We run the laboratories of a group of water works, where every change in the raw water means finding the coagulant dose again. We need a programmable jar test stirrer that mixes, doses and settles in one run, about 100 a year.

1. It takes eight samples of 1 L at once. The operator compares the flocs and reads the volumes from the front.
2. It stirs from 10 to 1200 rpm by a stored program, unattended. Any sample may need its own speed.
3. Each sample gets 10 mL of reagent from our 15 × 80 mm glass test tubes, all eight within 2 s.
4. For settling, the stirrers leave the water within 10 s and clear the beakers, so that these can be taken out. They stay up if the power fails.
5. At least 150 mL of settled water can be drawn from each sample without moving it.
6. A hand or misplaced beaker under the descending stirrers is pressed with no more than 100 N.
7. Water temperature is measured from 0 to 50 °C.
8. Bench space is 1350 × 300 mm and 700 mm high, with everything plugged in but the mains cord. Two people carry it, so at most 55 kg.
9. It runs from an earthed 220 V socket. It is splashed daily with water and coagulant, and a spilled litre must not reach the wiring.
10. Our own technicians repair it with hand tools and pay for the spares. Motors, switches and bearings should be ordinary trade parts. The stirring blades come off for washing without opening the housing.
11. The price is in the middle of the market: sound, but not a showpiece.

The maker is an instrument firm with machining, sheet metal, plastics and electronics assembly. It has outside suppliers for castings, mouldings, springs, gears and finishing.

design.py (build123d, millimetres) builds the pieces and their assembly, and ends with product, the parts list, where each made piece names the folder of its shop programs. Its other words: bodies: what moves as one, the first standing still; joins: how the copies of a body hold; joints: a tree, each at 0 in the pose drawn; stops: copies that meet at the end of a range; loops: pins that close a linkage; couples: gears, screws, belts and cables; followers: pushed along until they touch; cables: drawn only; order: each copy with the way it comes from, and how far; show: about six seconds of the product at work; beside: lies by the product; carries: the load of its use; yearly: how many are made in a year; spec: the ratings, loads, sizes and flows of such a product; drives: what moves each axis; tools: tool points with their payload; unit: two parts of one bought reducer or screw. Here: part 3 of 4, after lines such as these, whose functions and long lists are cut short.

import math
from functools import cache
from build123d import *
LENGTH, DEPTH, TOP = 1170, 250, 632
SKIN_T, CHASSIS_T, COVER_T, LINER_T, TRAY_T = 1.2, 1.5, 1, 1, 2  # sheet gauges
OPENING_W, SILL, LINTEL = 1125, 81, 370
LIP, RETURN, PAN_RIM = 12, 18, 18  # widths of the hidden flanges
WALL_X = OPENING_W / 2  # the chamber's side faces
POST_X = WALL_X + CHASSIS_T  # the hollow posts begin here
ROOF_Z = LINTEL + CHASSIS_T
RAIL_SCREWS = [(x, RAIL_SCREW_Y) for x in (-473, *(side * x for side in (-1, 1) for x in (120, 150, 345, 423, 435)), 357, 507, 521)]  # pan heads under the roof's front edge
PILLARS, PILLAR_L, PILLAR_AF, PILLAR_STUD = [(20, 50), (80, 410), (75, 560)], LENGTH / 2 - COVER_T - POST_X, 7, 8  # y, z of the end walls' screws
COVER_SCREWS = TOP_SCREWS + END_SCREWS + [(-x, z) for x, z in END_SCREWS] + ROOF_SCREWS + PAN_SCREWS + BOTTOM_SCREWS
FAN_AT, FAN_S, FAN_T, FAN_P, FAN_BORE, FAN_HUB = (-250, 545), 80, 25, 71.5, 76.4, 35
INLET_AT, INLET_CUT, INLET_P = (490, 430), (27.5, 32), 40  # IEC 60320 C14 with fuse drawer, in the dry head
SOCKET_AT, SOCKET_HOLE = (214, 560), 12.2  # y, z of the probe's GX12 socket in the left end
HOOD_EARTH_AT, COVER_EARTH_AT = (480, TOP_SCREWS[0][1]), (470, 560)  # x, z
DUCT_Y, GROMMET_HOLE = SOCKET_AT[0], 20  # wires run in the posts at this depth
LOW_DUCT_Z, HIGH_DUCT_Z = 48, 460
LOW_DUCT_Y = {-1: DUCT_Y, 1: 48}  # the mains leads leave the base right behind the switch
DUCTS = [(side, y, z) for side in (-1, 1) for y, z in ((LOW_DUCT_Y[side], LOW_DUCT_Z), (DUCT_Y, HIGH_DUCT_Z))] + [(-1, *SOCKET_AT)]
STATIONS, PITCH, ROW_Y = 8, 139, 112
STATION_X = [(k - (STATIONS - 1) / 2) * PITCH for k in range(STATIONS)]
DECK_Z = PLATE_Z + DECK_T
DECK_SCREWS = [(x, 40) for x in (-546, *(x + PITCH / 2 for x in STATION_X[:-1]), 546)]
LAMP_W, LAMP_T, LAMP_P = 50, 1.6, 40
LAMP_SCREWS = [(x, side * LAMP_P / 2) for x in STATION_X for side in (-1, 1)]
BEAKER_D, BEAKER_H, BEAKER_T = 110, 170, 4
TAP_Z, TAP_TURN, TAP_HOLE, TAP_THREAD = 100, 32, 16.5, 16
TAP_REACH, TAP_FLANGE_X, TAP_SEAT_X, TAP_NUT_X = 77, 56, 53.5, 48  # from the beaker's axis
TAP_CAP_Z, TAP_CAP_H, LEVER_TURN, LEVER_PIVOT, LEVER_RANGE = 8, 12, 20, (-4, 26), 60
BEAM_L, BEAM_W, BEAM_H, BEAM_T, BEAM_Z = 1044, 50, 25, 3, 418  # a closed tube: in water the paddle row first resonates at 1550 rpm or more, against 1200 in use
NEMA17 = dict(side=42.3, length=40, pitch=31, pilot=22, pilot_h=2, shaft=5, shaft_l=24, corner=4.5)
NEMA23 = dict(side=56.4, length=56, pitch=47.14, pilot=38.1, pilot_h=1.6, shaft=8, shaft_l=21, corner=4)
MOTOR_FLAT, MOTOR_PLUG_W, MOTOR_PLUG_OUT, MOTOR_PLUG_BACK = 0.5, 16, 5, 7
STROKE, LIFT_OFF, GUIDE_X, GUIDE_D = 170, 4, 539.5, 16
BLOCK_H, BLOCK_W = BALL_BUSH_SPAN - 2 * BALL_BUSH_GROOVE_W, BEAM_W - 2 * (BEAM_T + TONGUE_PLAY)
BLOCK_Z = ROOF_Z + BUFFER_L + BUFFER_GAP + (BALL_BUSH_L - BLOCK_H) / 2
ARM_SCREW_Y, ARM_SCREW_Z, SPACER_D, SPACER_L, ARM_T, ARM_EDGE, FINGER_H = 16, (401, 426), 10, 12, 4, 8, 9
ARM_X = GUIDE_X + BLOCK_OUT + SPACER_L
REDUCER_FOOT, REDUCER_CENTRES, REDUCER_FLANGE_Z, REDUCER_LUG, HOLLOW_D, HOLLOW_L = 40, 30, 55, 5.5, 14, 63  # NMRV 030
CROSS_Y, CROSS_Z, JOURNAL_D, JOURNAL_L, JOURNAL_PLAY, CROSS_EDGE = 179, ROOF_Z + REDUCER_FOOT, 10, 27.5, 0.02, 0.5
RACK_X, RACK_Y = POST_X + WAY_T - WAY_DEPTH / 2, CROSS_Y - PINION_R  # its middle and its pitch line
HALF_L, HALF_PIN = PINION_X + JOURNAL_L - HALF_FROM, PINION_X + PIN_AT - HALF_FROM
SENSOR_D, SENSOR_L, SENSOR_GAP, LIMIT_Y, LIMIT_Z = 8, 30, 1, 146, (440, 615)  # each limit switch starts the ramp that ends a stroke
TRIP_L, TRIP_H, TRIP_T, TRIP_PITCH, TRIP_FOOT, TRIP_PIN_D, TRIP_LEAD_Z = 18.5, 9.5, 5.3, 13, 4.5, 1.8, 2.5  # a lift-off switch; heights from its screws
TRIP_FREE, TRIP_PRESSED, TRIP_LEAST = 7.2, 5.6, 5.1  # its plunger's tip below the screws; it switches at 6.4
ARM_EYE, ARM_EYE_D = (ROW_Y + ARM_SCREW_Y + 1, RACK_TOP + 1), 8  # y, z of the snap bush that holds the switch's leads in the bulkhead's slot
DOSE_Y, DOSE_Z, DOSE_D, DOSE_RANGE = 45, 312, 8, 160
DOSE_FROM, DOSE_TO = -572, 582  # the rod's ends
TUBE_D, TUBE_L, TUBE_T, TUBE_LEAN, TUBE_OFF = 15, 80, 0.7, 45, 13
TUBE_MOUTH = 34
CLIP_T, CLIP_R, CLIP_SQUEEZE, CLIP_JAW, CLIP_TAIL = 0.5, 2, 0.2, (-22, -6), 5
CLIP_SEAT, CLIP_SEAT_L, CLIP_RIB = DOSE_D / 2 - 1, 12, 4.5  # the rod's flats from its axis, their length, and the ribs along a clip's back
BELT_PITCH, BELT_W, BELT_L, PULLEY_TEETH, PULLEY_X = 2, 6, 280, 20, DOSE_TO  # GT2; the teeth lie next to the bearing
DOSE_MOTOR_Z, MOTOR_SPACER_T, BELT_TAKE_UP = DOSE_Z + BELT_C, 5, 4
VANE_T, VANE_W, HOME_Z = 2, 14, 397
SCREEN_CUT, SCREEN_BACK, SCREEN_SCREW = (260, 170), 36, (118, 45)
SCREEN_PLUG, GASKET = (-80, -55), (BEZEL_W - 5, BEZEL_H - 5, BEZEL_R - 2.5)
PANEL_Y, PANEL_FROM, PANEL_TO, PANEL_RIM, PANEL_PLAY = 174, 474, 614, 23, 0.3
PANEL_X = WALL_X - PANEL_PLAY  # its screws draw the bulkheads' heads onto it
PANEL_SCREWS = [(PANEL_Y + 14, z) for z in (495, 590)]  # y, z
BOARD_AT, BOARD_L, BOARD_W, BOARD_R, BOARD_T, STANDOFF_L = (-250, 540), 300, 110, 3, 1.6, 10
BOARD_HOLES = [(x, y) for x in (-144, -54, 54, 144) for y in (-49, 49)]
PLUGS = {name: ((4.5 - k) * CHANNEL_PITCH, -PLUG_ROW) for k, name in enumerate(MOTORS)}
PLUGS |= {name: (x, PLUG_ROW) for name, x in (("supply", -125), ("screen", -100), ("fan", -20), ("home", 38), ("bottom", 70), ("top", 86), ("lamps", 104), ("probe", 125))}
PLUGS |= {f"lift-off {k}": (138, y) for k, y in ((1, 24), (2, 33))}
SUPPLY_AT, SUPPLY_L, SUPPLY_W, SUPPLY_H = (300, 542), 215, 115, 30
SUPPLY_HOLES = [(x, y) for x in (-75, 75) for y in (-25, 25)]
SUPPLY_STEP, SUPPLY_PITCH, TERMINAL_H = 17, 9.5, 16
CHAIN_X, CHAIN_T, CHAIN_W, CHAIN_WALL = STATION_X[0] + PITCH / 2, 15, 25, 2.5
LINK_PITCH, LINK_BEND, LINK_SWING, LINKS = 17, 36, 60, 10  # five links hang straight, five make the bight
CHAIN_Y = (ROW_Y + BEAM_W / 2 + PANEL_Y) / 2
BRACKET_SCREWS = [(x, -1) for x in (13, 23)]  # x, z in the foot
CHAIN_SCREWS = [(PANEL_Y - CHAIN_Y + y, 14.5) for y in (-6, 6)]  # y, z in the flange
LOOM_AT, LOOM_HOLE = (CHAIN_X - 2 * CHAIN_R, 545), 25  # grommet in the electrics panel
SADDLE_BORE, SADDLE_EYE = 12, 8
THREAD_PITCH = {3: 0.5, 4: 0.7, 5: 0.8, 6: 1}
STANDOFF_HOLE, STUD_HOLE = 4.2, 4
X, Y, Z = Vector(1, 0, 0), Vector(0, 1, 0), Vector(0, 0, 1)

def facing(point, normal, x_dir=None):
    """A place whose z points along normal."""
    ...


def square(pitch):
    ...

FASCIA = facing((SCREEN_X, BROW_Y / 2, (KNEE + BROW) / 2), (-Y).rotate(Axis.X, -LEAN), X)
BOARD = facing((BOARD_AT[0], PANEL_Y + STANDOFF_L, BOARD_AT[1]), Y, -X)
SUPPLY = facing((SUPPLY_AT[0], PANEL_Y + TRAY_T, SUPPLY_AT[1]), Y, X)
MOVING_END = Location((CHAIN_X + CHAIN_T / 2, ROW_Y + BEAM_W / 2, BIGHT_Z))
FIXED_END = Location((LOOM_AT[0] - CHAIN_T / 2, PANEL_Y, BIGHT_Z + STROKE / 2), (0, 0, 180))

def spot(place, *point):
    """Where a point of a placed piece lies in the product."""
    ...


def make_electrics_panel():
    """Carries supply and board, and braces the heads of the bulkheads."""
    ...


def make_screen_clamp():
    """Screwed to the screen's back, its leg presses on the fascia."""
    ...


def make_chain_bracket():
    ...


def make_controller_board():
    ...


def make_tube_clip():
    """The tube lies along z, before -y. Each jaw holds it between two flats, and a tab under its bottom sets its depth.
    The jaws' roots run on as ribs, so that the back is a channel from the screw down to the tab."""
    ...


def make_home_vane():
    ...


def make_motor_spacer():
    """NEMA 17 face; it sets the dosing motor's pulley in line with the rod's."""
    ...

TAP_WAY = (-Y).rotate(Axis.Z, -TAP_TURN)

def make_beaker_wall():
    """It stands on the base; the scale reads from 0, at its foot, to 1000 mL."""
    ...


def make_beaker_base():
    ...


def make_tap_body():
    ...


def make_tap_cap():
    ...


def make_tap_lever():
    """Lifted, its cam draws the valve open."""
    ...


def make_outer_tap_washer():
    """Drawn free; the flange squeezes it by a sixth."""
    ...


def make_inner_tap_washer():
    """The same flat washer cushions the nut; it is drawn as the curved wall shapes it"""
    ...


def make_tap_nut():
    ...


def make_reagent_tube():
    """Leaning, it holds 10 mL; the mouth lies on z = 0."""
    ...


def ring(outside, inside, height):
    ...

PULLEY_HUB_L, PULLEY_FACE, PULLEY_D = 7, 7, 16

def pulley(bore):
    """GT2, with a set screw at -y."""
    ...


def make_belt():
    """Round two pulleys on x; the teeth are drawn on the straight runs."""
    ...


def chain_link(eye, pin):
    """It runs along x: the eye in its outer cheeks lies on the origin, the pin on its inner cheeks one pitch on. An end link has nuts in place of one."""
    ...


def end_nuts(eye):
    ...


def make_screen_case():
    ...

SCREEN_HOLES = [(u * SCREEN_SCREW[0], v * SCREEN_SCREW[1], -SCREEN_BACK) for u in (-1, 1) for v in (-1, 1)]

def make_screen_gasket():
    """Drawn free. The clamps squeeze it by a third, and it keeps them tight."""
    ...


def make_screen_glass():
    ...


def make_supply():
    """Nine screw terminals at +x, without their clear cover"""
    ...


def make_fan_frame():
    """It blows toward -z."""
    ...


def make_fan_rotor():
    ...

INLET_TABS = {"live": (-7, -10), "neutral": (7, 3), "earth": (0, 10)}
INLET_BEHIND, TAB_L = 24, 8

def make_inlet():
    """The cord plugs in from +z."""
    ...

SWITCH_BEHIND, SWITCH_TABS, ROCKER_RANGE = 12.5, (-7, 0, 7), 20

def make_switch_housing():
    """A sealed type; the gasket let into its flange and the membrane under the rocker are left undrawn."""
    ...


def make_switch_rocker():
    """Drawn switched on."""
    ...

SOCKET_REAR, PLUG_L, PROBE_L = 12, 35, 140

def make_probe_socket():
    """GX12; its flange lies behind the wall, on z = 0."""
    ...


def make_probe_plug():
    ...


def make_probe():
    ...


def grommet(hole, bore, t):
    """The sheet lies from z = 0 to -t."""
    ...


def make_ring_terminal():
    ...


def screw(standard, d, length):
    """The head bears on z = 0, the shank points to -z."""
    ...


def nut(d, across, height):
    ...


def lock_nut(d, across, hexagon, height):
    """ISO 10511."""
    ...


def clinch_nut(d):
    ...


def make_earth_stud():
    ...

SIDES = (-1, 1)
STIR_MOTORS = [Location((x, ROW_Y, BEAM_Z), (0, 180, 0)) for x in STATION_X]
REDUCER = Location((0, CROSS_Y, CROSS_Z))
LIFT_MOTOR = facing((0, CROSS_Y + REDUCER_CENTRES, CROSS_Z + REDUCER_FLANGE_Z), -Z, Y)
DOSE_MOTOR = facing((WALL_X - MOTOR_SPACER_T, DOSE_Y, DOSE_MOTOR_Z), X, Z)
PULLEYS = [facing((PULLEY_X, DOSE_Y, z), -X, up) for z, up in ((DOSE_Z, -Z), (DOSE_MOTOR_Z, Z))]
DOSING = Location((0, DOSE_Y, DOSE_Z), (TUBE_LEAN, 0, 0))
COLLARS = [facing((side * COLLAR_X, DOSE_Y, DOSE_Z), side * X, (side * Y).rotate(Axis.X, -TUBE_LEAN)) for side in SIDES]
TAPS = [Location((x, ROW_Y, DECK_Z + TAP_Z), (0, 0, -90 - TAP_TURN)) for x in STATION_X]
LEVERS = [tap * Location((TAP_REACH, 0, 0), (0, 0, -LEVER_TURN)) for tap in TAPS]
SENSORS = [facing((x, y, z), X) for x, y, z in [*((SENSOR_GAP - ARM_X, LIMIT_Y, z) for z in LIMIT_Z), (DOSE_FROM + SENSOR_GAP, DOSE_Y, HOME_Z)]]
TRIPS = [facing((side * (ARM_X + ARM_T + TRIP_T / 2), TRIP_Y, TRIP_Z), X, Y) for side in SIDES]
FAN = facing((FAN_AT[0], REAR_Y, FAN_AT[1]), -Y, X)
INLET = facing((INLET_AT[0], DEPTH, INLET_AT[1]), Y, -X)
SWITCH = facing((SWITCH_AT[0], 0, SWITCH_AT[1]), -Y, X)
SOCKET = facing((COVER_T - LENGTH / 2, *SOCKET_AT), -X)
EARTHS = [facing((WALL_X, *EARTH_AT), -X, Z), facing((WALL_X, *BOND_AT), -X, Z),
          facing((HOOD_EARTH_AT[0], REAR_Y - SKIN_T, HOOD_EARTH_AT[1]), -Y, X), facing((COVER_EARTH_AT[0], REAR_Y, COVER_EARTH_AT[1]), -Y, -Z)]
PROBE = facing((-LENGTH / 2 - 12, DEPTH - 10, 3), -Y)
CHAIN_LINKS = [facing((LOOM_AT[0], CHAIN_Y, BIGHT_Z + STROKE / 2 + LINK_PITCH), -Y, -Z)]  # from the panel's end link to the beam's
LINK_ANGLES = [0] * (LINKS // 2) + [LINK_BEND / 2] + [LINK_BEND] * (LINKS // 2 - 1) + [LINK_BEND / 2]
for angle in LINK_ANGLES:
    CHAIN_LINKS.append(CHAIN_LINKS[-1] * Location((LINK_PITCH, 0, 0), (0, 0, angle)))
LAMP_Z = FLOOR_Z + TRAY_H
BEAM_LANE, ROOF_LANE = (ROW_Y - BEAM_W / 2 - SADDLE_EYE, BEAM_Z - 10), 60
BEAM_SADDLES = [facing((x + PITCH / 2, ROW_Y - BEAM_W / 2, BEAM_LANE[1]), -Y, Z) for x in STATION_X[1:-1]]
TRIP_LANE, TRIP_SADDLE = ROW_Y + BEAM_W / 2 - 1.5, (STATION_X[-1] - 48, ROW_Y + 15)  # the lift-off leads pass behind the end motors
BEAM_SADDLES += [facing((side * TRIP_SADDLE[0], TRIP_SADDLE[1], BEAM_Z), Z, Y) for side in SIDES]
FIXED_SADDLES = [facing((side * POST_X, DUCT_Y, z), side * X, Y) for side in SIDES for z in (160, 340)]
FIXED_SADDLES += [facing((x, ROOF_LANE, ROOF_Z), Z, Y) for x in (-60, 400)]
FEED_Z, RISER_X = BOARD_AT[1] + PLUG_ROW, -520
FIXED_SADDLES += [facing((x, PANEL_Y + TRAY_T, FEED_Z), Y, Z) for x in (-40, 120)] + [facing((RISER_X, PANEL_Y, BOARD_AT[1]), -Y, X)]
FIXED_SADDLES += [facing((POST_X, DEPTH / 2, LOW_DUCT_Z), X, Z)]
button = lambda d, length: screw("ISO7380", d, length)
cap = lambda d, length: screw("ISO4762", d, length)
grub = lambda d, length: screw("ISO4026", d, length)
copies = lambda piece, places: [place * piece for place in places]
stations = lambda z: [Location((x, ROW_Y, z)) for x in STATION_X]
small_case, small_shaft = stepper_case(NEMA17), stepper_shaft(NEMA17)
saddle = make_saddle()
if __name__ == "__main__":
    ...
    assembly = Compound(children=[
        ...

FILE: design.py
        *copies(make_tube_clip(), [DOSING * Pos(x, 0, 0) for x in STATION_X]),  # Tube clip
        *copies(button(3, 6), [DOSING * facing((x, -CLIP_SEAT - CLIP_T, 0), -Y) for x in STATION_X]),  # Clip screw
        *copies(make_reagent_tube(), [DOSING * Pos(x, -TUBE_OFF, TUBE_MOUTH) for x in STATION_X]),  # Reagent tube
        facing((DOSE_FROM, DOSE_Y, DOSE_Z), -X, Z) * make_home_vane(),  # Home vane-1
        facing((DOSE_FROM - VANE_T, DOSE_Y, DOSE_Z), -X) * button(4, 10),  # Vane screw-1
        DOSE_MOTOR * small_case,  # Dosing motor-1
        DOSE_MOTOR * small_shaft,  # Dosing rotor-1
        DOSE_MOTOR * make_motor_spacer(),  # Motor spacer-1
        *copies(cap(3, 10), [DOSE_MOTOR * Pos(x, y, MOTOR_SPACER_T + CHASSIS_T) for x, y in square(NEMA17["pitch"])]),  # Dosing motor screw
        PULLEYS[0] * pulley(DOSE_D),  # Rod pulley-1
        PULLEYS[1] * pulley(NEMA17["shaft"]),  # Motor pulley-1
        *copies(grub(3, 4), [place * facing((0, -r - 4, PULLEY_HUB_L / 2), -Y) for place, r in zip(PULLEYS, (DOSE_D / 2, NEMA17["shaft"] / 2 - MOTOR_FLAT))]),  # Pulley screw
        facing((PULLEY_X - PULLEY_HUB_L - 1 - PULLEY_FACE / 2, DOSE_Y, DOSE_Z), X, Z) * make_belt(),  # Belt-1
        # beakers
        *copies(make_beaker_base(), stations(DECK_Z)),  # Beaker base
        *copies(make_beaker_wall(), stations(DECK_Z + BEAKER_T)),  # Beaker wall
        *copies(make_tap_body(), TAPS),  # Tap body
        *copies(make_tap_cap(), LEVERS),  # Tap cap
        *copies(make_tap_lever(), LEVERS),  # Tap lever
        *copies(make_outer_tap_washer(), TAPS),  # Outer tap washer
        *copies(make_inner_tap_washer(), TAPS),  # Inner tap washer
        *copies(make_tap_nut(), TAPS),  # Tap nut
        # electrics
        FASCIA * make_screen_case(),  # Screen case-1
        FASCIA * make_screen_glass(),  # Screen glass-1
        FASCIA * make_screen_gasket(),  # Screen gasket-1
        *copies(make_screen_clamp(), [FASCIA, FASCIA * Rot(0, 0, 180)]),  # Screen clamp
        *copies(button(4, 8), [FASCIA * facing((x, y, z - CHASSIS_T), -Z) for x, y, z in SCREEN_HOLES]),  # Screen screw
        Location() * make_electrics_panel(),  # Electrics panel-1
        *copies(clinch_nut(4), [facing((side * (PANEL_X - TRAY_T), y, z), -side * X) for side in SIDES for y, z in PANEL_SCREWS]),  # Panel nut
        *copies(button(4, 6), [facing((side * POST_X, y, z), side * X) for side in SIDES for y, z in PANEL_SCREWS]),  # Panel screw
        *copies(ring(STANDOFF_HOLE, 3, STANDOFF_L), [BOARD * Pos(x, y, -STANDOFF_L) for x, y in BOARD_HOLES]),  # Standoff
        BOARD * make_controller_board(),  # Controller board-1
        *copies(button(3, 6), [BOARD * Pos(x, y, BOARD_T) for x, y in BOARD_HOLES]),  # Board screw
        SUPPLY * make_supply(),  # Power supply-1
        *copies(button(4, 6), [SUPPLY * facing((x, y, -TRAY_T), -Z) for x, y in SUPPLY_HOLES]),  # Supply screw
        *copies(make_chain_bracket(), [MOVING_END, FIXED_END]),  # Chain bracket
        *copies(button(3, 5), [end * facing((x, CHASSIS_T, z), Y) for end in (MOVING_END, FIXED_END) for x, z in BRACKET_SCREWS]),  # Bracket screw
        *copies(clinch_nut(3), [FIXED_END * facing((x, -TRAY_T, z), -Y) for x, z in BRACKET_SCREWS]),  # Bracket nut
        CHAIN_LINKS[0] * chain_link(False, True),  # Fixed chain end-1
        *copies(chain_link(True, True), CHAIN_LINKS[1:-1]),  # Chain link
        CHAIN_LINKS[-1] * chain_link(True, False),  # Moving chain end-1
        *copies(button(3, 4), [end * facing((CHASSIS_T, y, z), X) for end in (MOVING_END, FIXED_END) for y, z in CHAIN_SCREWS]),  # Chain screw
        FAN * make_fan_frame(),  # Fan frame-1
        FAN * make_fan_rotor(),  # Fan rotor-1
        *copies(button(4, 30), [FAN * facing((x, y, -COVER_T), -Z) for x, y in square(FAN_P)]),  # Fan screw
        *copies(nut(4, 7, 3.2), [FAN * Pos(x, y, FAN_T) for x, y in square(FAN_P)]),  # Fan nut
        INLET * make_inlet(),  # Mains inlet-1
        *copies(screw("ISO10642", 3, 8), [INLET * Pos(side * INLET_P / 2, 0, 3) for side in SIDES]),  # Inlet screw
        *copies(nut(3, 5.5, 2.4), [INLET * facing((side * INLET_P / 2, 0, -COVER_T), -Z, Y) for side in SIDES]),  # Inlet nut
        SWITCH * make_switch_housing(),  # Switch housing-1
        SWITCH * make_switch_rocker(),  # Switch rocker-1
        *copies(make_earth_stud(), [place * Pos(0, 0, -t) for place, t in zip(EARTHS, (CHASSIS_T, CHASSIS_T, SKIN_T, COVER_T))]),  # Earth stud
        *copies(make_ring_terminal(), EARTHS),  # Earth terminal
        *copies(ring(9, 4.3, 0.8), [place * Pos(0, 0, 0.75) for place in EARTHS]),  # Earth washer
        *copies(lock_nut(4, 7, 3.2, 5), [place * Pos(0, 0, 0.75 + 0.8) for place in EARTHS]),  # Earth nut
        SOCKET * make_probe_socket(),  # Probe socket-1
        SOCKET * Pos(0, 0, COVER_T) * nut(12, 14, 2),  # Socket nut-1
        SOCKET * make_probe_plug(),  # Probe plug-1
        PROBE * make_probe(),  # Probe-1
        *copies(grommet(GROMMET_HOLE, 15, CHASSIS_T), [facing((side * POST_X, y, z), side * X) for side, y, z in DUCTS]),  # Grommet
        facing((LOOM_AT[0], PANEL_Y, LOOM_AT[1]), -Y) * grommet(LOOM_HOLE, 19, TRAY_T),  # Loom grommet-1
        *copies(saddle, BEAM_SADDLES),  # Beam saddle
        *copies(saddle, FIXED_SADDLES),  # Saddle
    ])


# ---------------------------------------------------------------- product
EACH = range(1, STATIONS + 1)
STAINLESS, BRUSHED = "stainless steel 304", "brushed stainless steel"


def named(piece, *numbers):
    """Copies 1 to n of a piece, or those from the first number to the second."""
    first, last = (1, *numbers)[-2:]
    return [f"{piece}-{k}" for k in range(first, last + 1)]


def made(material, finish, *names, **more):
    return {name: {"folder": name.lower().replace(" ", "_"), "material": material, "finish": finish, **more} for name in names}


def bought(what, *names, **more):
    return {name: {"bought": what, **more} for name in names}

def tapped(d, mouths, way, depth, pitch=None, male=False):
    return [{"male": male, "d": d, "pitch": pitch or THREAD_PITCH[d], "from": list(Vector(p)), "to": list(Vector(p) + way * depth)} for p in mouths]


def put(copies, way=None, travel=30, **more):
    step = {"put": [copies] if isinstance(copies, str) else copies, **more}
    return step | {"from": list(way), "travel": travel} if way else step


def group(name, *steps):
    return {"group": name, "steps": list(steps)}


def earth(k, way):
    return [put(f"{piece}-{k}", way) for piece in ("Earth terminal", "Earth washer", "Earth nut")]


def hinge(name, on, at, axis, **more):
    return {"name": name, "type": "hinge", "on": on, "moves": name, "at": list(Vector(at)), "axis": list(axis), **more}


def slide(name, on, moves, at, travel, start=0, **more):
    return {"name": name, "type": "slide", "on": on, "moves": moves, "at": list(at), "axis": [0, 0, 1], "range": [start, travel], **more}


def way(place, direction):
    """A direction of a placed piece, in the product."""
    return spot(place, *direction) - place.position


SMALL_STEPPER = "hybrid stepper motor NEMA 17 with lead socket, 42 x 40, D shaft 5, 0.42 N m, 1.7 A"
LARGE_STEPPER = "hybrid stepper motor NEMA 23 with lead socket, 56 x 56, D shaft 8, 1.2 N m, 2.8 A"
WORM_REDUCER = "worm gear reducer NMRV 030, 30:1, self-locking, NEMA 23 flange, keyed hollow output 14"
SAMPLING_TAP = "sampling tap M16 with lift lever, polypropylene"
TOUCHSCREEN = "colour touchscreen 10.1 inch, 24 V 8 W, TTL serial"
AXIAL_FAN = "axial fan 80 x 80 x 25 with brushless motor, 24 V 2 W, 64 m3/h"
ROCKER_SWITCH = "lit rocker switch KCD1, waterproof IP65 with panel gasket, red, 21 x 15, 6 A, 230 V"
MICROSWITCH = "sealed subminiature microswitch 18.5 x 9.5 x 5.3, long-stroke pin plunger 0.8 N, normally open, gold contacts 24 V 0.1 A, two side leads"
DRAG_CHAIN = "drag chain 10 x 20, pitch 17, bending both ways"
GX_SOCKET = "round panel socket GX12, rear mounted, 3 pins, 125 V, 5 A"
FOR_STAINLESS = {"material": "hardened stainless steel A286", "finish": "stainless steel"}  # self-clinching nuts and studs of the kind made for 304 sheet

pieces = {
    **made(STAINLESS, "#a9ada6 brushed stainless steel", "Front skin", "Hood", "Left end wall", "Right end wall", "Rear cover"),
    **made(STAINLESS, BRUSHED, "Left bulkhead", "Right bulkhead", "Deck plate", "Roof", "Bottom plate", "Front rail", "Screen clamp", "Chain bracket", "Rack cover"),
    **made("steel DC01", "#d3e2e6 paint", "Back liner"),
    **made("acrylic", "#0f6ef5 plastic", "Deck"),
    **made("acrylic", "white plastic", "Seat"),
    **made("acrylic", "clear", "Beaker wall", "Beaker base"),
    **made("aluminium 5052-H32", "aluminium", "Lamp tray", "Electrics panel", "Motor spacer"),
    **made("aluminium 6063-T6", "anodised aluminium", "Beam"),
    **made("aluminium 6061-T6", "aluminium", "Guide block"),
    **made("hardened shaft steel", "chrome", "Guide rod"),
    **made("rubber NBR", "black rubber", "Buffer"),
    **made("steel C45", "blackened steel", "Rack", "Pinion"),
    **made("steel C45", "bright steel", "Half shaft"),
    **made("mild steel S235", "zinc steel", "Rack arm", "Home vane"),
    **made("stainless steel 303", "stainless steel", "Coupling"),
    **made(STAINLESS, "polished stainless steel", "Paddle shaft", "Blade", "Dosing rod"),
    **made("acetal (POM)", "#dfe9e6 plastic", "Shaft bush", "Collar", "Rack guide"),
    **made("stainless spring steel 301", "stainless steel", "Tube clip", flexible=True),
    **made("FR4", "green", "Controller board"),
    **bought(SMALL_STEPPER, "Stirring motor", "Dosing motor", material="laminated steel", finish="black paint", grams=271, threads=tapped(3, square(NEMA17["pitch"]), -Z, 4.5)),
    **bought(SMALL_STEPPER, "Stirring rotor", "Dosing rotor", material="steel", finish="ground steel", grams=9),
    **bought(LARGE_STEPPER, "Lift motor", material="laminated steel", finish="black paint", grams=672),
    **bought(LARGE_STEPPER, "Lift rotor", material="steel", finish="ground steel", grams=28),
    **bought(WORM_REDUCER, "Reducer case", material="die-cast aluminium", finish="#3a62a8 paint", grams=850,
             threads=tapped(4, [(x, REDUCER_CENTRES + y, REDUCER_FLANGE_Z) for x, y in square(NEMA23["pitch"])], -Z, 9)),
    **bought(WORM_REDUCER, "Reducer wheel", material="bronze", finish="bronze", grams=250),
    **bought(WORM_REDUCER, "Reducer worm", material="hardened steel", finish="ground steel", grams=90),
    **bought("linear ball bush 16 x 28 x 70, long, 1230 N", "Ball bush", material="bearing steel", finish="ground steel", grams=145),
    **bought("plain bush 16 x 18 x 10, steel with PTFE lining", "Pinion bush", material="steel", finish="ground steel", grams=4.2),
    **bought("flanged ball bearing MF128-2RS, 8 x 12 x 3.5, flange 13.6 x 0.8, stainless, sealed", "Rod bearing", material="stainless steel", finish="stainless steel", grams=1.4),
    **bought("timing belt round-tooth 2 mm, 6 wide, endless, 280 long, 140 teeth", "Belt", material="rubber", finish="black rubber", grams=2.1, flexible=True),
    **bought("timing pulley GT2, 20 teeth, 6 mm belt, bore 8", "Rod pulley", material="aluminium 6061", finish="aluminium", grams=4.7, threads=tapped(3, [(0, -PULLEY_D / 2, PULLEY_HUB_L / 2)], Y, 4)),
    **bought("timing pulley GT2, 20 teeth, 6 mm belt, bore 5", "Motor pulley", material="aluminium 6061", finish="aluminium", grams=6, threads=tapped(3, [(0, -PULLEY_D / 2, PULLEY_HUB_L / 2)], Y, 5.5)),
    **bought("inductive proximity switch M8 x 30, 24 V, NPN, 1.5 mm", "Proximity switch", material="brass", finish="nickel", grams=12, threads=tapped(SENSOR_D, [(0, 0, 0)], Z, SENSOR_L, 1, True)),
    **bought(MICROSWITCH, "Lift-off switch", material="pbt", finish="black plastic", grams=1.2),
    **bought(MICROSWITCH, "Lift-off plunger", material="pbt", finish="red plastic", grams=0.02),
    **bought(DRAG_CHAIN, "Chain link", material="pa6", finish="black plastic", grams=2),
    **bought(DRAG_CHAIN, "Fixed chain end", material="pa6", finish="black plastic", grams=3, threads=tapped(3, end_nuts(False), Y, CHAIN_WALL)),
    **bought(DRAG_CHAIN, "Moving chain end", material="pa6", finish="black plastic", grams=3, threads=tapped(3, end_nuts(True), Y, CHAIN_WALL)),
    **bought(SAMPLING_TAP, "Tap body", material="pp", finish="white plastic", grams=10, threads=tapped(TAP_THREAD, [(TAP_NUT_X - 7, 0, 0)], X, 12, 1.5, True)),
    **bought(SAMPLING_TAP, "Tap cap", "Tap lever", material="pp", finish="#e8120c plastic", grams=4),
    **bought("silicone sealing washer 16 x 24 x 3", "Outer tap washer", "Inner tap washer", material="silicone", finish="white rubber", grams=1),
    **bought("back nut M16 x 1.5, polypropylene", "Tap nut", material="pp", finish="white plastic", grams=1, threads=tapped(TAP_THREAD, [(TAP_NUT_X, 0, 0)], -X, 6, 1.5)),
    **bought("test tube 15 x 80", "Reagent tube", material="glass", finish="clear", grams=5.6),
    **bought(TOUCHSCREEN, "Screen case", material="abs", finish="black plastic", grams=900, threads=tapped(4, SCREEN_HOLES, Z, 8)),
    **bought(TOUCHSCREEN, "Screen glass", material="glass", finish="#e6e2f6 plastic", grams=100),
    **bought("closed-cell foam gasket 282 x 192 x 3, EPDM", "Screen gasket", material="foam", finish="black rubber", grams=3),
    **bought("MS-polymer sealant, clear, solvent-free, 25% movement", "Deck seal", material="polyether rubber", finish="clear", grams=33),
    **bought("enclosed power supply 24 V 350 W, 14.6 A, 215 x 115 x 30", "Power supply", material="aluminium", finish="aluminium", grams=760, threads=tapped(4, SUPPLY_HOLES, Z, 4.6)),
    **bought(AXIAL_FAN, "Fan frame", material="pbt", finish="black plastic", grams=44),
    **bought(AXIAL_FAN, "Fan rotor", material="pbt", finish="dark grey plastic", grams=30),
    **bought("IEC appliance inlet C14, 10 A, with fuse 3 A, screwed, 4.8 mm tabs", "Mains inlet", material="pa6", finish="black plastic", grams=18),
    **bought(ROCKER_SWITCH, "Switch housing", material="pa66", finish="black plastic", grams=3.2),
    **bought(ROCKER_SWITCH, "Switch rocker", material="pc", finish="red plastic", grams=1.1),
    **bought("LED module 50 x 50, white, 24 V 2 W", "Lamp", material="aluminium", finish="white paint", grams=14),
    **bought(GX_SOCKET, "Probe socket", material="zinc alloy", finish="nickel", grams=6, threads=tapped(12, [(0, 0, 0)], Z, 9.5, 1, True)),
    **bought("panel nut M12 x 1, 14 across flats", "Socket nut", material="brass", finish="nickel", grams=1, threads=tapped(12, [(0, 0, 0)], Z, 2, 1)),
    **bought("GX aviation plug GX12-3, 3 contacts, 5 mm cable, 125 V, 5 A", "Probe plug", material="zinc alloy", finish="nickel", grams=12, threads=tapped(12, [(0, 0, 4.5)], Z, 5, 1)),
    **bought("temperature probe, digital sensor 5 V, stainless sheath 5 x 140", "Probe", material=STAINLESS, finish="stainless steel", grams=15),
    **bought("rubber foot 28 x 20 with steel washer, screw hole M5", "Foot", material="rubber", finish="black rubber", grams=11),
    **bought("rubber grommet for a 20 mm hole, 20 x 15, 1.5 mm panel", "Grommet", material="rubber", finish="black rubber", grams=1.9, flexible=True),
    **bought("nylon snap bush for an 8 mm hole, bore 6.4, 4 mm panel", "Lift-off bush", material="pa6", finish="black plastic", grams=0.2, flexible=True),
    **bought("shim ring 4 x 8 x 0.5, stainless, DIN 988", "Liner shim", material="stainless steel", finish="stainless steel", grams=0.15),
    **bought("rubber grommet for a 25 mm hole, 25 x 19, 2 mm panel", "Loom grommet", material="rubber", finish="black rubber", grams=3, flexible=True),
    **bought("self-adhesive cable saddle 19 x 19, for 12 mm", "Saddle", "Beam saddle", material="pa6", finish="white plastic", grams=1),
    **bought("bare copper cable lug for an M4 stud, 0.5-1.5 mm2", "Earth terminal", material="copper", finish="tin", grams=0.7),
    **bought("shaft circlip DIN 471 14 x 1, groove 13.4 x 1.1", "Shaft bush circlip", material="spring steel", finish="blackened spring steel", grams=0.65, flexible=True),
    **bought("shaft circlip DIN 471 28 x 1.5", "Ball bush circlip", material="spring steel", finish="blackened spring steel", grams=2.9, flexible=True),
    **bought("slotted spring pin ISO 8752 3 x 14, heavy duty, 6.32 kN", "Spring pin", material="spring steel", finish="oiled spring steel", grams=0.5, flexible=True),
    **bought("aluminium round spacer M5 x 12, plain, outside 10", "Rack spacer", material="aluminium", finish="aluminium", grams=1.8),
    **bought("male-female hexagon standoff M4 x 20 + 8, 7 across flats, brass", "Pillar", material="brass", finish="brass", grams=7.2,
             threads=tapped(4, [(0, 0, -1.05)], -Z, PILLAR_STUD - 1.05, male=True) + tapped(4, [(0, 0, PILLAR_L)], -Z, PILLAR_STUD)),
    **bought("parallel key DIN 6885 A 5 x 5 x 25", "Key", material="steel C45", finish="ground steel", grams=4.7),
    **bought("CLINCH M3", "Deck nut", **FOR_STAINLESS),
    **bought("CLINCH M3", "Lamp nut", "Bracket nut"),
    **bought("CLINCH M4", "Skin nut", "End nut", "Roof nut", "Pan nut", "Bottom nut", "Rail nut", "Pillar nut", "Rack guide nut", **FOR_STAINLESS),
    **bought("CLINCH M4", "Liner nut", "Tray nut", "Panel nut"),
    **bought("CLINCH M5", "Foot nut", **FOR_STAINLESS),
    **bought("STANDOFF M3x10", "Standoff"),
    **bought("STUD M4x12", "Earth stud", **FOR_STAINLESS),
    **bought("ISO4032 M3", "Inlet nut"),
    **bought("ISO4032 M4", "Fan nut"),
    **bought("ISO10511 M4", "Earth nut"),
    **bought("ISO7040 M6", "Reducer nut"),
    **bought("ISO7089 M4", "Earth washer"),
    **bought("ISO4035 M8x1", "Switch nut"),
    **bought("ISO4026 M3x4", "Pulley screw"),
    **bought("ISO4026 M3x6", "Collar screw", finish="stainless steel"),
    **bought("ISO4026 M4x5", "Lower set screw"),
    **bought("ISO4026 M4x6", "Upper set screw"),
    **bought("ISO4762 M3x6", "Motor screw"),
    **bought("ISO4762 M3x10", "Dosing motor screw"),
    **bought("ISO4762 M4x10", "Rack screw"),
    **bought("ISO4762 M4x12", "Lift motor screw"),
    **bought("ISO4762 M5x12", "Beam screw"),
    **bought("ISO7089 M3", "Deck washer", finish="stainless steel"),
    **bought("ISO7380 M3x4", "Chain screw"),
    **bought("ISO7380 M3x5", "Bracket screw"),
    **bought("ISO7380 M3x6", "Lamp screw", "Board screw"),
    **bought("ISO7380 M3x6", "Clip screw", finish="stainless steel"),
    **bought("ISO7380 M3x8", "Deck screw", "Blade screw", finish="stainless steel"),
    **bought("ISO7380 M3x10", "Lift-off screw"),
    **bought("ISO10642 M3x8", "Inlet screw", finish="stainless steel"),
    **bought("ISO7045 M4x6", "Rail screw", finish="stainless steel"),
    **bought("ISO7380 M4x6", "Cover screw", "Tray screw", "Panel screw", "Liner screw", "Supply screw", "End screw", finish="stainless steel"),
    **bought("ISO7380 M4x8", "Screen screw"),
    **bought("ISO7380 M4x10", "Vane screw"),
    **bought("ISO7380 M4x20", "Rack guide screw"),
    **bought("ISO7380 M4x30", "Fan screw", finish="stainless steel"),
    **bought("ISO7380 M5x12", "Foot screw"),
    **bought("ISO7380 M5x25", "Arm screw"),
    **bought("ISO7380 M6x12", "Guide screw", finish="stainless steel"),
    **bought("ISO7380 M6x16", "Reducer screw", finish="stainless steel"),
}

bodies = {
    "frame": ["Roof-1"],
    "beam": ["Beam-1", "Chain bracket-1", "Moving chain end-1", *named("Bracket screw", 2), *named("Chain screw", 2), *named("Stirring motor", STATIONS), *named("Motor screw", 4 * STATIONS),
             *named("Beam saddle", len(BEAM_SADDLES)), *(name for piece in ("Guide block", "Ball bush", "Rack arm", "Lift-off switch", "Lift-off bush") for name in named(piece, 2)),
             *(name for piece in ("Beam screw", "Ball bush circlip", "Rack spacer", "Arm screw", "Lift-off screw") for name in named(piece, 4))],
    **{f"plunger {k}": [f"Lift-off plunger-{k}"] for k in (1, 2)},
    "left rack": ["Rack-1", *named("Rack screw", 2)],
    "right rack": ["Rack-2", *named("Rack screw", 3, 4)],
    **{f"paddle {k}": [f"{piece}-{k}" for piece in ("Stirring rotor", "Coupling", "Upper set screw", "Lower set screw", "Paddle shaft", "Blade", "Blade screw")] for k in EACH},
    "cross shaft": ["Reducer wheel-1", *(name for piece in ("Half shaft", "Key", "Pinion", "Spring pin") for name in named(piece, 2))],
    "lift rotor": ["Lift rotor-1", "Reducer worm-1"],
    "dose": ["Dosing rod-1", "Rod pulley-1", "Pulley screw-1", "Home vane-1", "Vane screw-1", *named("Collar", 2), *named("Collar screw", 2),
             *(f"{piece}-{k}" for piece in ("Tube clip", "Clip screw", "Reagent tube") for k in EACH)],
    "dose rotor": ["Dosing rotor-1", "Motor pulley-1", "Pulley screw-2"],
    **{f"link {k}": [f"Chain link-{k}"] for k in range(1, LINKS + 1)},
    "fan": ["Fan rotor-1"],
    "power": ["Switch rocker-1"],
    **{f"tap {k}": [f"Tap lever-{k}"] for k in EACH},
}

PRESSED_IN = {
    "Hood-1": [*named("Skin nut", 3), "Earth stud-3"], "Left end wall-1": named("End nut", 3), "Right end wall-1": named("End nut", 4, 6), "Rear cover-1": ["Earth stud-4"],
    "Front rail-1": named("Rail nut", len(RAIL_SCREWS)), "Roof-1": named("Roof nut", 2), "Bottom plate-1": named("Bottom nut", 3), "Back liner-1": named("Liner nut", 4),
    "Deck plate-1": named("Pan nut", 2) + named("Deck nut", len(DECK_SCREWS)), "Lamp tray-1": named("Tray nut", 4) + named("Lamp nut", len(LAMP_SCREWS)),
    "Electrics panel-1": named("Panel nut", 4) + named("Bracket nut", 2) + named("Standoff", len(BOARD_HOLES)),
    "Left bulkhead-1": [*named("Foot nut", 2), *named("Pillar nut", 3), *named("Rack guide nut", 4), "Rod bearing-1"],
    "Right bulkhead-1": [*named("Foot nut", 3, 4), *named("Pillar nut", 4, 6), *named("Rack guide nut", 5, 8), "Rod bearing-2", *named("Earth stud", 2)],
    "Guide rod-1": named("Buffer", 2), "Guide rod-2": named("Buffer", 3, 4),  # rubber, stretched over the rods
    "Half shaft-1": ["Spring pin-1"], "Half shaft-2": ["Spring pin-2"],
    "Rack guide-1": ["Pinion bush-1"], "Rack guide-2": ["Pinion bush-2"],
}
# Set screws, and the screws of motors, beam, racks and vane, go in with thread locker, which no join lists
joins = [
    *([pan, wall, "weld"] for pan in ("Deck plate-1", "Roof-1") for wall in ("Left bulkhead-1", "Right bulkhead-1")),  # spot welds
    ["Front skin-1", "Deck plate-1", "weld"],  # spot welds every 60 along the sill
    *(["Front skin-1", edge, "weld"] for edge in ("Left bulkhead-1", "Right bulkhead-1", "Roof-1")),  # TIG stitches round the opening, ground flush and regrained
    ["Front rail-1", "Hood-1", "weld"],  # spot welds
    *([name, host, "press"] for host, names in PRESSED_IN.items() for name in names),
    *([f"Seat-{k}", "Deck-1", "glue"] for k in EACH),  # gap-filling acrylic cement, all round
    *(["Deck seal-1", edge, "glue"] for edge in ("Deck-1", "Front skin-1", "Left bulkhead-1", "Right bulkhead-1", "Back liner-1")),  # the deck's screws are set in it too
    *([f"Beaker wall-{k}", f"Beaker base-{k}", "glue"] for k in EACH),  # solvent cement
    *([f"Beaker base-{k}", f"Seat-{k}", "rests"] for k in EACH),  # loose, centred by hand; they count with the frame
    *([f"Reagent tube-{k}", f"Tube clip-{k}", "clamp"] for k in EACH),
    *([name, "Beam-1", "glue"] for name in named("Beam saddle", len(BEAM_SADDLES))),
    *([name, host, "glue"] for name, host in zip(named("Saddle", 10), 2 * ["Left bulkhead-1"] + 2 * ["Right bulkhead-1"] + 2 * ["Roof-1"] + 3 * ["Electrics panel-1"] + ["Right bulkhead-1"])),
    *([f"Grommet-{k}", "Left bulkhead-1" if side < 0 else "Right bulkhead-1", "snap"] for k, (side, _, _) in enumerate(DUCTS, 1)),
    ["Loom grommet-1", "Electrics panel-1", "snap"],
    *([f"Lift-off bush-{k}", f"Rack arm-{k}", "snap"] for k in (1, 2)),
    ["Switch housing-1", "Front skin-1", "snap"],
]

joints = [
    slide("lift", "frame", "right rack", (RACK_X, RACK_Y, CROSS_Z), STROKE, after={"lift-off": 0}),
    slide("left rack", "frame", "left rack", (-RACK_X, RACK_Y, CROSS_Z), STROKE),
    slide("lift-off", "right rack", "beam", (GUIDE_X, ROW_Y, BLOCK_Z + BLOCK_H / 2), LIFT_OFF, after={"lift": 0}, holds_by="load"),  # what a blade lands on holds the beam back
    *(slide(f"plunger {k}", "beam", f"plunger {k}", place.position, TRIP_PRESSED - TRIP_LEAST, TRIP_PRESSED - TRIP_FREE) for k, place in enumerate(TRIPS, 1)),
    *(hinge(f"paddle {k}", "beam", (x, ROW_Y, BEAM_Z), Z) for k, x in zip(EACH, STATION_X)),
    hinge("cross shaft", "frame", REDUCER.position, -X),
    hinge("lift rotor", "frame", LIFT_MOTOR.position, Z),
    hinge("dose", "frame", DOSING.position, -X, range=[0, DOSE_RANGE]),
    hinge("dose rotor", "frame", DOSE_MOTOR.position, -X),
    *(hinge(f"link {k}", f"link {k - 1}" if k > 1 else "frame", CHAIN_LINKS[k].position, -Y, range=[-LINK_SWING - angle, LINK_SWING - angle], limp=True) for k, angle in enumerate(LINK_ANGLES[:-1], 1)),
    hinge("fan", "frame", spot(FAN, 0, 0, FAN_T / 2), Y),  # it runs whenever the power is on, and is no axis
    hinge("power", "frame", spot(SWITCH, 0, 0, 0.5), way(SWITCH, Y), range=[0, ROCKER_RANGE], holds_by=["Switch rocker-1", "Switch housing-1"]),
    *(hinge(f"tap {k}", "frame", spot(place, LEVER_PIVOT[0], 0, LEVER_PIVOT[1]), way(place, -Y), range=[0, LEVER_RANGE], holds_by=[f"Tap lever-{k}", f"Tap cap-{k}"]) for k, place in zip(EACH, LEVERS)),
]

# Wiring
# Rails
#   220 V AC, slow 3 A fuse: inlet in the head > right post > lit switch > right post > supply. The switch cuts every drive; there is no other stop button.
#   Earth, 0.75 mm2: inlet > chassis stud > supply. Hood and rear cover each have a lead from a second chassis stud; the end walls are screwed metal to metal.
#   24 V, 14.6 A from the supply, 8 A at most: board J20, 10 A fuse F1 > ten drivers; 2 A fuse F2 > lamps, fan, screen, proximity switches.
#   5 V, 0.5 A from U2 on the board: controller, the drivers' logic, buzzer, probe.
# Loads and inputs
#   stirring motors 1 to 8, 1.0 A a phase: drivers A1 to A8, J1 to J8, four-core leads along the beam and through the drag chain
#   lift motor, 1.0 A a phase (a stall of 650 N ends at the racks' stop screws): A9, J9; dosing motor, 1.2 A a phase: A10, J10, lead along the roof
#   bottom, top and home switches: J13, J14, J15, each through an optocoupler; probe: J16, a lead of its own from the socket in the left end
#     bottom and top sense the beam, not the racks; no paddle starts unless it is down
#   two lift-off switches, 3 mA: two fine-stranded cores each, through the drag chain to J19 and J21, in series on one optocoupler and an interrupt pin
#     they are closed while both fingers rest on the racks; an open switch or a broken lead stops the lowering within 0.5 mm, and the racks go back up
#   screen, 0.35 A, whose touch key ends a run: J11; fan, 0.1 A: J12; eight lamps, 0.7 A: Q1, J17, leads down the left post
# Plugs: JST XH for motors (4 pins), proximity switches (3), fan and lamps (2); the smaller PH for screen (4), probe (3) and lift-off switches (2)
# Leads to rear cover, hood and left end wall have loops, so that each stands off with the machine running. Their plugs are not drawn
def mark(body, point, heading):
    return [body, [round(v, 2) for v in point], [round(v, 3) for v in heading]]


def lead(d, finish, *corners, body="frame"):
    """A cable along straight runs, its corners rounded to over three diameters."""
    points = [Vector(c) for c in corners]
    ways = [(b - a).normalized() for a, b in zip(points, points[1:])]
    marks = [(points[0], ways[0])]
    for point, before, after in zip(points[1:], ways, ways[1:]):
        back = 3.3 * d * math.tan(math.radians(before.get_angle(after)) / 2)
        marks += [(point - before * back, before), (point + after * back, after)]
    marks.append((points[-1], ways[-1]))
    return {"d": d, "finish": finish, "through": [mark(body, *m) for m, last in zip(marks, [None, *marks]) if not last or (m[0] - last[0]).length > 0.5]}


def plug(name, rise=28, end=0):
    """Over a socket of the board, and down into it."""
    return [spot(BOARD, *PLUGS[name], rise), spot(BOARD, *PLUGS[name], BOARD_T + end)]


def motor_plug(place, size, out):
    """A motor's socket, and a point straight out from it."""
    return [spot(place, 0, -size["side"] / 2 - MOTOR_PLUG_OUT - reach, MOTOR_PLUG_BACK - size["length"]) for reach in (0, out)]


def beam_lead(d, n, name, corners, front):
    """Lead n of ten: along the corners, from y = front over the beam, round the drag chain and through the panel to its socket."""
    u, v = (2.2 if n % 2 else -2.2), (n // 2 - 2) * 3.6  # its lane in the chain
    over = BEAM_Z + 31 + v
    moving = [*corners, (CHAIN_X + u, front, over), (CHAIN_X + u, CHAIN_Y + v, over)]
    fixed = [(LOOM_AT[0] - u, CHAIN_Y + v, LOOM_AT[1] - v), (LOOM_AT[0] - u, spot(BOARD, 0, 0, 28).Y, LOOM_AT[1] - v), *plug(name)]
    on_beam = lead(d, "grey plastic", *moving, spot(CHAIN_LINKS[-1], 12, -u, -v), body="beam")
    on_frame = lead(d, "grey plastic", spot(CHAIN_LINKS[0], 5, -u, -v), *fixed)
    links = [mark(f"link {k}", spot(CHAIN_LINKS[k], LINK_PITCH / 2, -u, -v), way(CHAIN_LINKS[k], -X)) for k in range(LINKS, 0, -1)]
    return on_beam | {"through": on_beam["through"] + links + on_frame["through"]}


def stirring_lead(k):
    """From the third motor on, the leads lie in a ring in the beam's front saddles."""
    lane = Vector(0, *BEAM_LANE) + (Y.rotate(Axis.X, 60 * k) * 3.8 if k > 1 else Y * -8)
    along = [lane + X * (STATION_X[k] - 30), lane + X * (CHAIN_X + 25)] if k else []
    return beam_lead(3.5, k, f"paddle {k + 1}", [*motor_plug(STIR_MOTORS[k], NEMA17, 16), *along], lane.Y)


def lift_off_lead(k, side, shift):
    """One of a switch's two cores: through the arm's bush and the bulkhead's slot, and behind the end motor. The right pair goes on in the middle of the stirring leads."""
    start, outside = spot(TRIPS[k], -TRIP_L / 2, TRIP_LEAD_Z, 0), side * (ARM_X + ARM_T + 6.5)
    x, y, z = TRIP_SADDLE[0], TRIP_SADDLE[1] + 3, BEAM_Z + SADDLE_EYE + 3
    inward = [(GUIDE_X + 14, *ARM_EYE), (GUIDE_X - 16, TRIP_LANE, ARM_EYE[1]), (x + 26, TRIP_LANE, z), (x + 8, y, z), (x - 8, y, z)]
    corners = [start, start - Y * 4, (outside, ARM_EYE[0] + 8, ARM_EYE[1]), (outside, *ARM_EYE), *((side * p[0], *p[1:]) for p in inward)]
    if side > 0:
        corners += [(x - 40, y, z), (x - 40, BEAM_LANE[0], z), (x - 60, *BEAM_LANE), (CHAIN_X + 25, *BEAM_LANE)]
    core = beam_lead(1.3, STATIONS + k, f"lift-off {k + 1}", corners, BEAM_LANE[0] if side > 0 else y)
    return core | {"through": [mark(body, Vector(point) + Vector(1, -1, 1) * shift, heading) for body, point, heading in core["through"]]}


def terminal(k):
    """Over a screw terminal of the supply, and down onto it: 0 to 2 are L, N and earth, 3 to 5 minus, 6 to 8 plus."""
    return [spot(SUPPLY, (SUPPLY_L - SUPPLY_STEP) / 2, (4 - k) * SUPPLY_PITCH, z) for z in (SUPPLY_H + 12, TERMINAL_H)]


def post(side, dy):
    """In by a post's lower grommet, along its saddles, and out by the upper one."""
    x, y, z = side * (POST_X + SADDLE_EYE), LOW_DUCT_Y[side] + dy, LOW_DUCT_Z - dy
    rearward = [(x, DUCT_Y + dy, z)] if side > 0 else []
    return [(side * (WALL_X - 12), y, z), (x, y, z), *rearward, (x, DUCT_Y + dy, HIGH_DUCT_Z), (side * (WALL_X - 30), DUCT_Y + dy, HIGH_DUCT_Z)]


def from_switch(x, dy):
    """From a tab of the mains switch, under no window of the deck, up the right post."""
    start = spot(SWITCH, x, 0, -SWITCH_BEHIND - TAB_L)
    return [start, (start.X, LOW_DUCT_Y[1] + dy, start.Z), *post(1, dy)]


def tab(place, x, y, behind, out=14):
    return [spot(place, x, y, -behind - TAB_L - reach) for reach in (0, out)]


def under_beam(x, name):
    """From the front of the head, under beam and cross shaft, up to a socket of the board."""
    rise = spot(BOARD, 0, 0, 34).Y
    return [(x, ROOF_LANE, ROOF_Z + SADDLE_EYE), (x, rise, ROOF_Z + SADDLE_EYE), (x, rise, HIGH_DUCT_Z), *plug(name, 34)]


INLET_LIVE, INLET_NEUTRAL, INLET_EARTH = (tab(INLET, x, y, INLET_BEHIND) for x, y in INLET_TABS.values())
SWITCH_IN, SWITCH_OUT, SWITCH_LAMP = (from_switch(x, dy) for x, dy in zip(SWITCH_TABS, (2.5, 0, -2.5)))
CHASSIS_LUG, BOND_LUG, HOOD_LUG, COVER_LUG = ([spot(place, x, 0, 2.15) for x in (17, 31)] for place in EARTHS)
LAMP_ENDS = [[Vector(x + side * LAMP_W / 2, ROW_Y, LAMP_Z + LAMP_T + 2.5) for side in SIDES] for x in STATION_X]
SCREEN_END = [spot(FASCIA, *SCREEN_PLUG, -SCREEN_BACK - z) for z in (4, 19)]
SENSOR_ENDS = [[spot(place, 0, 0, SENSOR_L + z) for z in (0, 25)] for place in SENSORS]
CORES = (("red plastic", 1.25), ("black plastic", -1.25))  # plus and minus, side by side
UP_LEFT = -500  # the switches' leads rise behind the panel here

cables = [
    lead(2.2, "brown plastic", *INLET_LIVE, (420, 204, 400), (420, DUCT_Y + 2.5, HIGH_DUCT_Z), *SWITCH_IN[::-1]),
    lead(2.2, "brown plastic", *SWITCH_OUT, *terminal(0)),
    lead(2.2, "blue plastic", *SWITCH_LAMP, *terminal(1)),
    lead(2.2, "blue plastic", *INLET_NEUTRAL, (370, 204, 410), (370, 224, 450), *terminal(1)),
    lead(2.2, "yellow plastic", *INLET_EARTH, (400, 204, 440), (400, 230, 470), (540, 232, 452), *CHASSIS_LUG[::-1]),
    lead(2.2, "yellow plastic", *CHASSIS_LUG, (535, 228, 480), *terminal(2)),
    lead(2.2, "yellow plastic", *BOND_LUG, (542, 240, 560), (542, 240, 400), (525, 240, 400), (525, 243, HOOD_EARTH_AT[1]), *HOOD_LUG[::-1]),
    lead(2.2, "yellow plastic", *BOND_LUG, (520, 236, 540), (440, 238, 480), (440, 238, 400), (415, 240, 400), (415, 240, 500), (COVER_EARTH_AT[0], 243, 500), *COVER_LUG[::-1]),
    *(lead(3, colour, *terminal(k)[::-1], (360, terminal(k)[0].Y, FEED_Z + d), (180, terminal(k)[0].Y, FEED_Z + d), *((x, PANEL_Y + TRAY_T + SADDLE_EYE, FEED_Z + d) for x in (145, -60)),
           (-92, terminal(k)[0].Y, FEED_Z + d), *(p + X * d for p in plug("supply", 34, 9))) for k, colour, d in ((5, "black plastic", -2.5), (6, "red plastic", 2.5))),
    *(stirring_lead(k) for k in range(STATIONS)),
    *(lift_off_lead(k, side, shift) for k, side in enumerate(SIDES) for shift in (-0.5, 0.5)),
    lead(4, "grey plastic", *motor_plug(LIFT_MOTOR, NEMA23, 30), *plug("lift")),
    lead(3.5, "grey plastic", *motor_plug(DOSE_MOTOR, NEMA17, 14), (490, ROOF_LANE + 2, ROOF_Z + 40), (450, ROOF_LANE, ROOF_Z + SADDLE_EYE), *under_beam(-125, "dose")),
    lead(3.5, "black plastic", *SCREEN_END, *((x, y, ROOF_Z + SADDLE_EYE) for x, y in ((130, 31), (340, 31), (340, ROOF_LANE - 3.6), (-110, ROOF_LANE - 3.6))), *under_beam(-110, "screen")[1:]),
    lead(3, "black plastic", *SENSOR_ENDS[0], (RISER_X, DUCT_Y, LIMIT_Z[0]), (UP_LEFT, DUCT_Y, 590), *plug("bottom")),
    lead(3, "black plastic", *SENSOR_ENDS[1], *((RISER_X, PANEL_Y - SADDLE_EYE, z) for z in (570, HIGH_DUCT_Z)), (RISER_X, DUCT_Y, HIGH_DUCT_Z), (UP_LEFT, DUCT_Y, 595), *plug("top")),
    lead(3, "black plastic", *SENSOR_ENDS[2], (-400, DOSE_Y, ROOF_Z + SADDLE_EYE), (-290, DOSE_Y, ROOF_Z + SADDLE_EYE), (-290, DUCT_Y, ROOF_Z + SADDLE_EYE), *plug("home", 30)),
    lead(2.5, "black plastic", spot(SOCKET, 0, 0, -SOCKET_REAR), (UP_LEFT - 35, *SOCKET_AT), (UP_LEFT - 35, 238, 420), (UP_LEFT - 10, 238, 420), (UP_LEFT - 10, 230, 570), *plug("probe")),
    lead(3, "black plastic", spot(SOCKET, 0, 0, PLUG_L), spot(SOCKET, 0, 0, PLUG_L + 12), (-LENGTH / 2 - 12, DEPTH + 10, 300), spot(PROBE, 0, 0, -20), PROBE.position),
    *(lead(1.6, colour, LAMP_ENDS[0][0] + Y * d, (-535 + d, ROW_Y + d, LAMP_ENDS[0][0].Z), (-535 + d, DUCT_Y + d, LOW_DUCT_Z), *post(-1, d)[1:], (UP_LEFT + 10, DUCT_Y + d, 580), *(p + X * d for p in plug("lamps")))
      for colour, d in CORES),
    *(lead(1.6, colour, a[1] + Y * d, b[0] + Y * d) for a, b in zip(LAMP_ENDS, LAMP_ENDS[1:]) for colour, d in CORES),
    *(lead(1.6, colour, *(spot(FAN, 20 + d, FAN_S / 2 + up, FAN_T - 6) for up in (0, 20)), (-340 - d, 238, 605), (-340 - d, 238, 450), (-310 + d, 230, 450), (-310 + d, 218, 603),
           (plug("fan")[0].X + d, DUCT_Y - 8, 603), *(p + X * d for p in plug("fan", 20))) for colour, d in CORES),
]

FITTED_LATER = ("Rack", "Arm screw", "Lift-off", "Moving chain end", "Chain screw")
RAISED = {name: [0, 0, STROKE - 10] for body, names in bodies.items() if body == "beam" or body.startswith("paddle") for name in names if not name.startswith(FITTED_LATER)}
OUTWARD = way(FASCIA, Z)
CLIP_WAY, TUBE_WAY = way(DOSING, -Y), way(DOSING, Z)
order = [
    # chassis
    put("Left bulkhead-1"), put(named("Foot nut", 2), Z), put(named("Pillar nut", 3) + named("Rack guide nut", 4), X),
    group("right bulkhead", put("Right bulkhead-1"), put(named("Foot nut", 3, 4), Z), put(named("Pillar nut", 4, 6) + named("Rack guide nut", 5, 8), -X), put(named("Earth stud", 2), X)),
    group("roof", put("Roof-1"), put(named("Roof nut", 2), -Y)),
    group("pan", put("Deck plate-1"), put(named("Pan nut", 2), -Y), put(named("Deck nut", len(DECK_SCREWS)), -Z)),
    put("@pan", X, 60), put("@roof", X, 60), put("@right bulkhead", X, 60), put("Front skin-1", -Y),
    put([*named("Grommet", 2), "Grommet-5", *named("Saddle", 2)], -X), put([*named("Grommet", 3, 4), *named("Saddle", 3, 4), "Saddle-10"], X),
    put("Rod bearing-1", X), put("Rod bearing-2", -X), *earth(1, -X), *earth(2, -X), put(["Switch housing-1", "Switch rocker-1"], -Y),
    # base and chamber
    group("lamp tray", put("Lamp tray-1"), put(named("Tray nut", 4), Z), put(named("Lamp nut", len(LAMP_SCREWS)), -Z),
          put(named("Lamp", STATIONS), Z), put(named("Lamp screw", len(LAMP_SCREWS)), Z)),
    group("bottom", put("Bottom plate-1"), put(named("Bottom nut", 3), -Y), put("@lamp tray", Z), put(named("Tray screw", 4), -Z)),
    put("@bottom", path=[[0, LIP, 0], [0, 0, -60]]), put(named("Foot", 4), -Z), put(named("Foot screw", 4), -Z),
    group("deck", put("Deck-1"), put(named("Seat", STATIONS), Z)),
    put("@deck", -Y, DEPTH), *(put(named(piece, len(DECK_SCREWS)), Z) for piece in ("Deck washer", "Deck screw")),
    put(named("Shaft bush", STATIONS), -Z), put(named("Shaft bush circlip", STATIONS), Z),
    # beam
    *(group(f"block {k}", put(f"Guide block-{k}"), put(f"Ball bush-{k}", Z, 60), put(f"Ball bush circlip-{2 * k - 1}", -Z), put(f"Ball bush circlip-{2 * k}", Z)) for k in (1, 2)),
    group("beam", put("Beam-1"), put(named("Stirring motor", STATIONS) + named("Stirring rotor", STATIONS), Z, 40), put(named("Motor screw", 4 * STATIONS), -Z),
          put(named("Coupling", STATIONS), -Z), put(named("Upper set screw", STATIONS), -Y), put("@block 1", -X, 40), put("@block 2", X, 40), put(named("Beam screw", 4), Z),
          put(named("Beam saddle", 6), -Y), put(named("Beam saddle", 7, 8), Z), put("Chain bracket-1", Y), put(named("Bracket screw", 2), Y, 40),
          put(named("Guide rod", 2), Z, 100), put(["Buffer-1", "Buffer-3"], -Z), put(["Buffer-2", "Buffer-4"], Z)),
    put("@beam", path=[[0, -55, 0], [0, 0, 270]]), put(named("Guide screw", 2), -Z), put(named("Guide screw", 3, 4), Z), put(named("Saddle", 5, 6), Z),
    # lift drive
    put(["Reducer case-1", "Reducer wheel-1", "Reducer worm-1"], Z, 260), put(named("Reducer nut", 2), -X), put(named("Reducer nut", 3, 4), X), put(named("Reducer screw", 4), -Z),
    put(["Lift motor-1", "Lift rotor-1"], Z, 60), put(named("Lift motor screw", 4), Z, 80),
    put(named("Proximity switch", 3), -X, 40), put(named("Switch nut", 3), X), put(named("Switch nut", 4, 6), -X),
    *(step for k, side in zip((1, 2), SIDES) for step in (
        group(f"guide {k}", put(f"Rack guide-{k}"), put(f"Pinion bush-{k}", side * X)),
        group(f"half {k}", put(f"Half shaft-{k}"), put(f"Pinion-{k}", side * X, 40), put(f"Spring pin-{k}", Z), put(f"@guide {k}", -side * X, HALF_L + 10), put(f"Key-{k}", Z)),
        put(f"@half {k}", side * X, HALF_L + 10))),
    group("liner", put("Back liner-1"), put(named("Liner nut", 2), X), put(named("Liner nut", 3, 4), -X)),
    put("@liner", Y), put(named("Liner shim", 4), Y), put(named("Liner screw", 2), -X), put(named("Liner screw", 3, 4), X), put("Deck seal-1", in_place="poured"),
    # paddles
    *(step for k in EACH for step in (
        group(f"paddle {k}", put(f"Paddle shaft-{k}"), put(f"Blade-{k}", -Z), put(f"Blade screw-{k}", -Y)), put(f"@paddle {k}", path=[[0, 0, -29], [0, -150, 0]]))),
    put(named("Lower set screw", STATIONS), -Y),
    # The user sets the beakers last, under paddles that the drive has raised; here the beam is lifted by hand before its arms and drag chain are on
    *(step for k in EACH for step in (
        group(f"beaker {k}", put(f"Beaker base-{k}"), put(f"Beaker wall-{k}", Z), put(f"Outer tap washer-{k}", TAP_WAY),
              put([f"Tap body-{k}", f"Tap cap-{k}", f"Tap lever-{k}"], TAP_WAY), put(f"Inner tap washer-{k}", -TAP_WAY), put(f"Tap nut-{k}", -TAP_WAY)),
        put(f"@beaker {k}", -Y, 180, aside=RAISED))),
    # dosing
    put(named("Collar", 2), -Y, 70), put("Dosing rod-1", X, LENGTH), put("Collar screw-1", way(COLLARS[0], -Y)), put("Collar screw-2", way(COLLARS[1], -Y)),

    put(named("Tube clip", STATIONS), CLIP_WAY), put(named("Clip screw", STATIONS), CLIP_WAY), put("Home vane-1", -X), put("Vane screw-1", -X),
    put("Motor spacer-1", -X), put(["Dosing motor-1", "Dosing rotor-1"], -X), put(named("Dosing motor screw", 4), X),
    put(["Rod pulley-1", "Motor pulley-1"], X), put("Pulley screw-1", Y), put("Pulley screw-2", -Y), put("Belt-1", in_place="wound"),  # looped on slack, then tensioned by sliding the motor
    # racks: each is laid into its guide with the upper stop screw on it, so that both stand alike
    *(step for k, side in zip((1, 2), SIDES) for step in (
        group(f"rack {k}", put(f"Rack-{k}"), put(named("Rack screw", 2 * k - 1, 2 * k), side * X)),
        put(f"@rack {k}", side * X), put(f"Rack cover-{k}", side * X), put(named("Rack guide screw", 4 * k - 3, 4 * k), side * X),
        put(named("Rack spacer", 2 * k - 1, 2 * k), side * X),
        group(f"arm {k}", put(f"Rack arm-{k}"), put(f"Lift-off bush-{k}", side * X), put([f"Lift-off switch-{k}", f"Lift-off plunger-{k}"], side * X), put(named("Lift-off screw", 2 * k - 1, 2 * k), side * X)),
        put(f"@arm {k}", side * X), put(named("Arm screw", 2 * k - 1, 2 * k), side * X, 40))),
    # electrics
    group("panel", put("Electrics panel-1"), put(named("Panel nut", 2), X), put(named("Panel nut", 3, 4), -X), put(named("Standoff", len(BOARD_HOLES)), -Y), put(named("Bracket nut", 2), Y),
          put(["Loom grommet-1", "Saddle-9"], -Y), put(named("Saddle", 7, 8), Y),
          put("Controller board-1", Y), put(named("Board screw", len(BOARD_HOLES)), Y), put("Power supply-1", Y), put(named("Supply screw", 4), -Y),
          put("Chain bracket-2", -Y), put(named("Bracket screw", 3, 4), -Y, 40)),
    put("@panel", Z, 160), put(named("Panel screw", 2), -X), put(named("Panel screw", 3, 4), X),  # the upper guide screws are then set again, with the beam at the top
    put("Fixed chain end-1", X), put(named("Chain screw", 3, 4), -X), put("Moving chain end-1", -X), put(named("Chain screw", 2), X),
    *(put(link, in_place="opened") for link in named("Chain link", LINKS)),  # the links are sprung over each other's pins
    # covers
    group("left end", put("Left end wall-1"), put(named("End nut", 3), -Y), put("Probe socket-1", X), put("Socket nut-1", -X)),
    group("right end", put("Right end wall-1"), put(named("End nut", 4, 6), -Y)),
    put(named("Pillar", 3), -X), put("@left end", -X), put(named("End screw", 3), -X),
    put(named("Pillar", 4, 6), X), put("@right end", X), put(named("End screw", 4, 6), X),
    group("rail", put("Front rail-1"), put(named("Rail nut", len(RAIL_SCREWS)), Z)),
    group("hood", put("Hood-1"), put(named("Skin nut", 3), -Y), put("Earth stud-3", Y), put("@rail", Y), *earth(3, -Y),
          put("Screen gasket-1", OUTWARD), put(["Screen case-1", "Screen glass-1"], OUTWARD, 50), put(named("Screen clamp", 2), -OUTWARD, 50), put(named("Screen screw", 4), -OUTWARD)),
    put("@hood", Z, TOP - LINTEL), put(named("Rail screw", len(RAIL_SCREWS)), -Z),
    group("cover", put("Rear cover-1"), put("Earth stud-4", Y), *earth(4, -Y),
          put(["Fan frame-1", "Fan rotor-1"], -Y), put(named("Fan screw", 4), Y, 40), put(named("Fan nut", 4), -Y),
          put("Mains inlet-1", Y, 40), put(named("Inlet screw", 2), Y), put(named("Inlet nut", 2), -Y)),
    put("@cover", Y, 50), put(named("Cover screw", len(COVER_SCREWS)), Y),
    put("Probe plug-1", -X), put("Probe-1", -X),
    put(named("Reagent tube", STATIONS), TUBE_WAY, 55),
]

stir = lambda turns: {f"paddle {k}": 360 * turns for k in EACH}

product = {
    "name": "Eight-place programmable jar test stirrer",
    "yearly": 100,
    "pieces": pieces,
    "bodies": bodies,
    "joins": joins,
    "joints": joints,
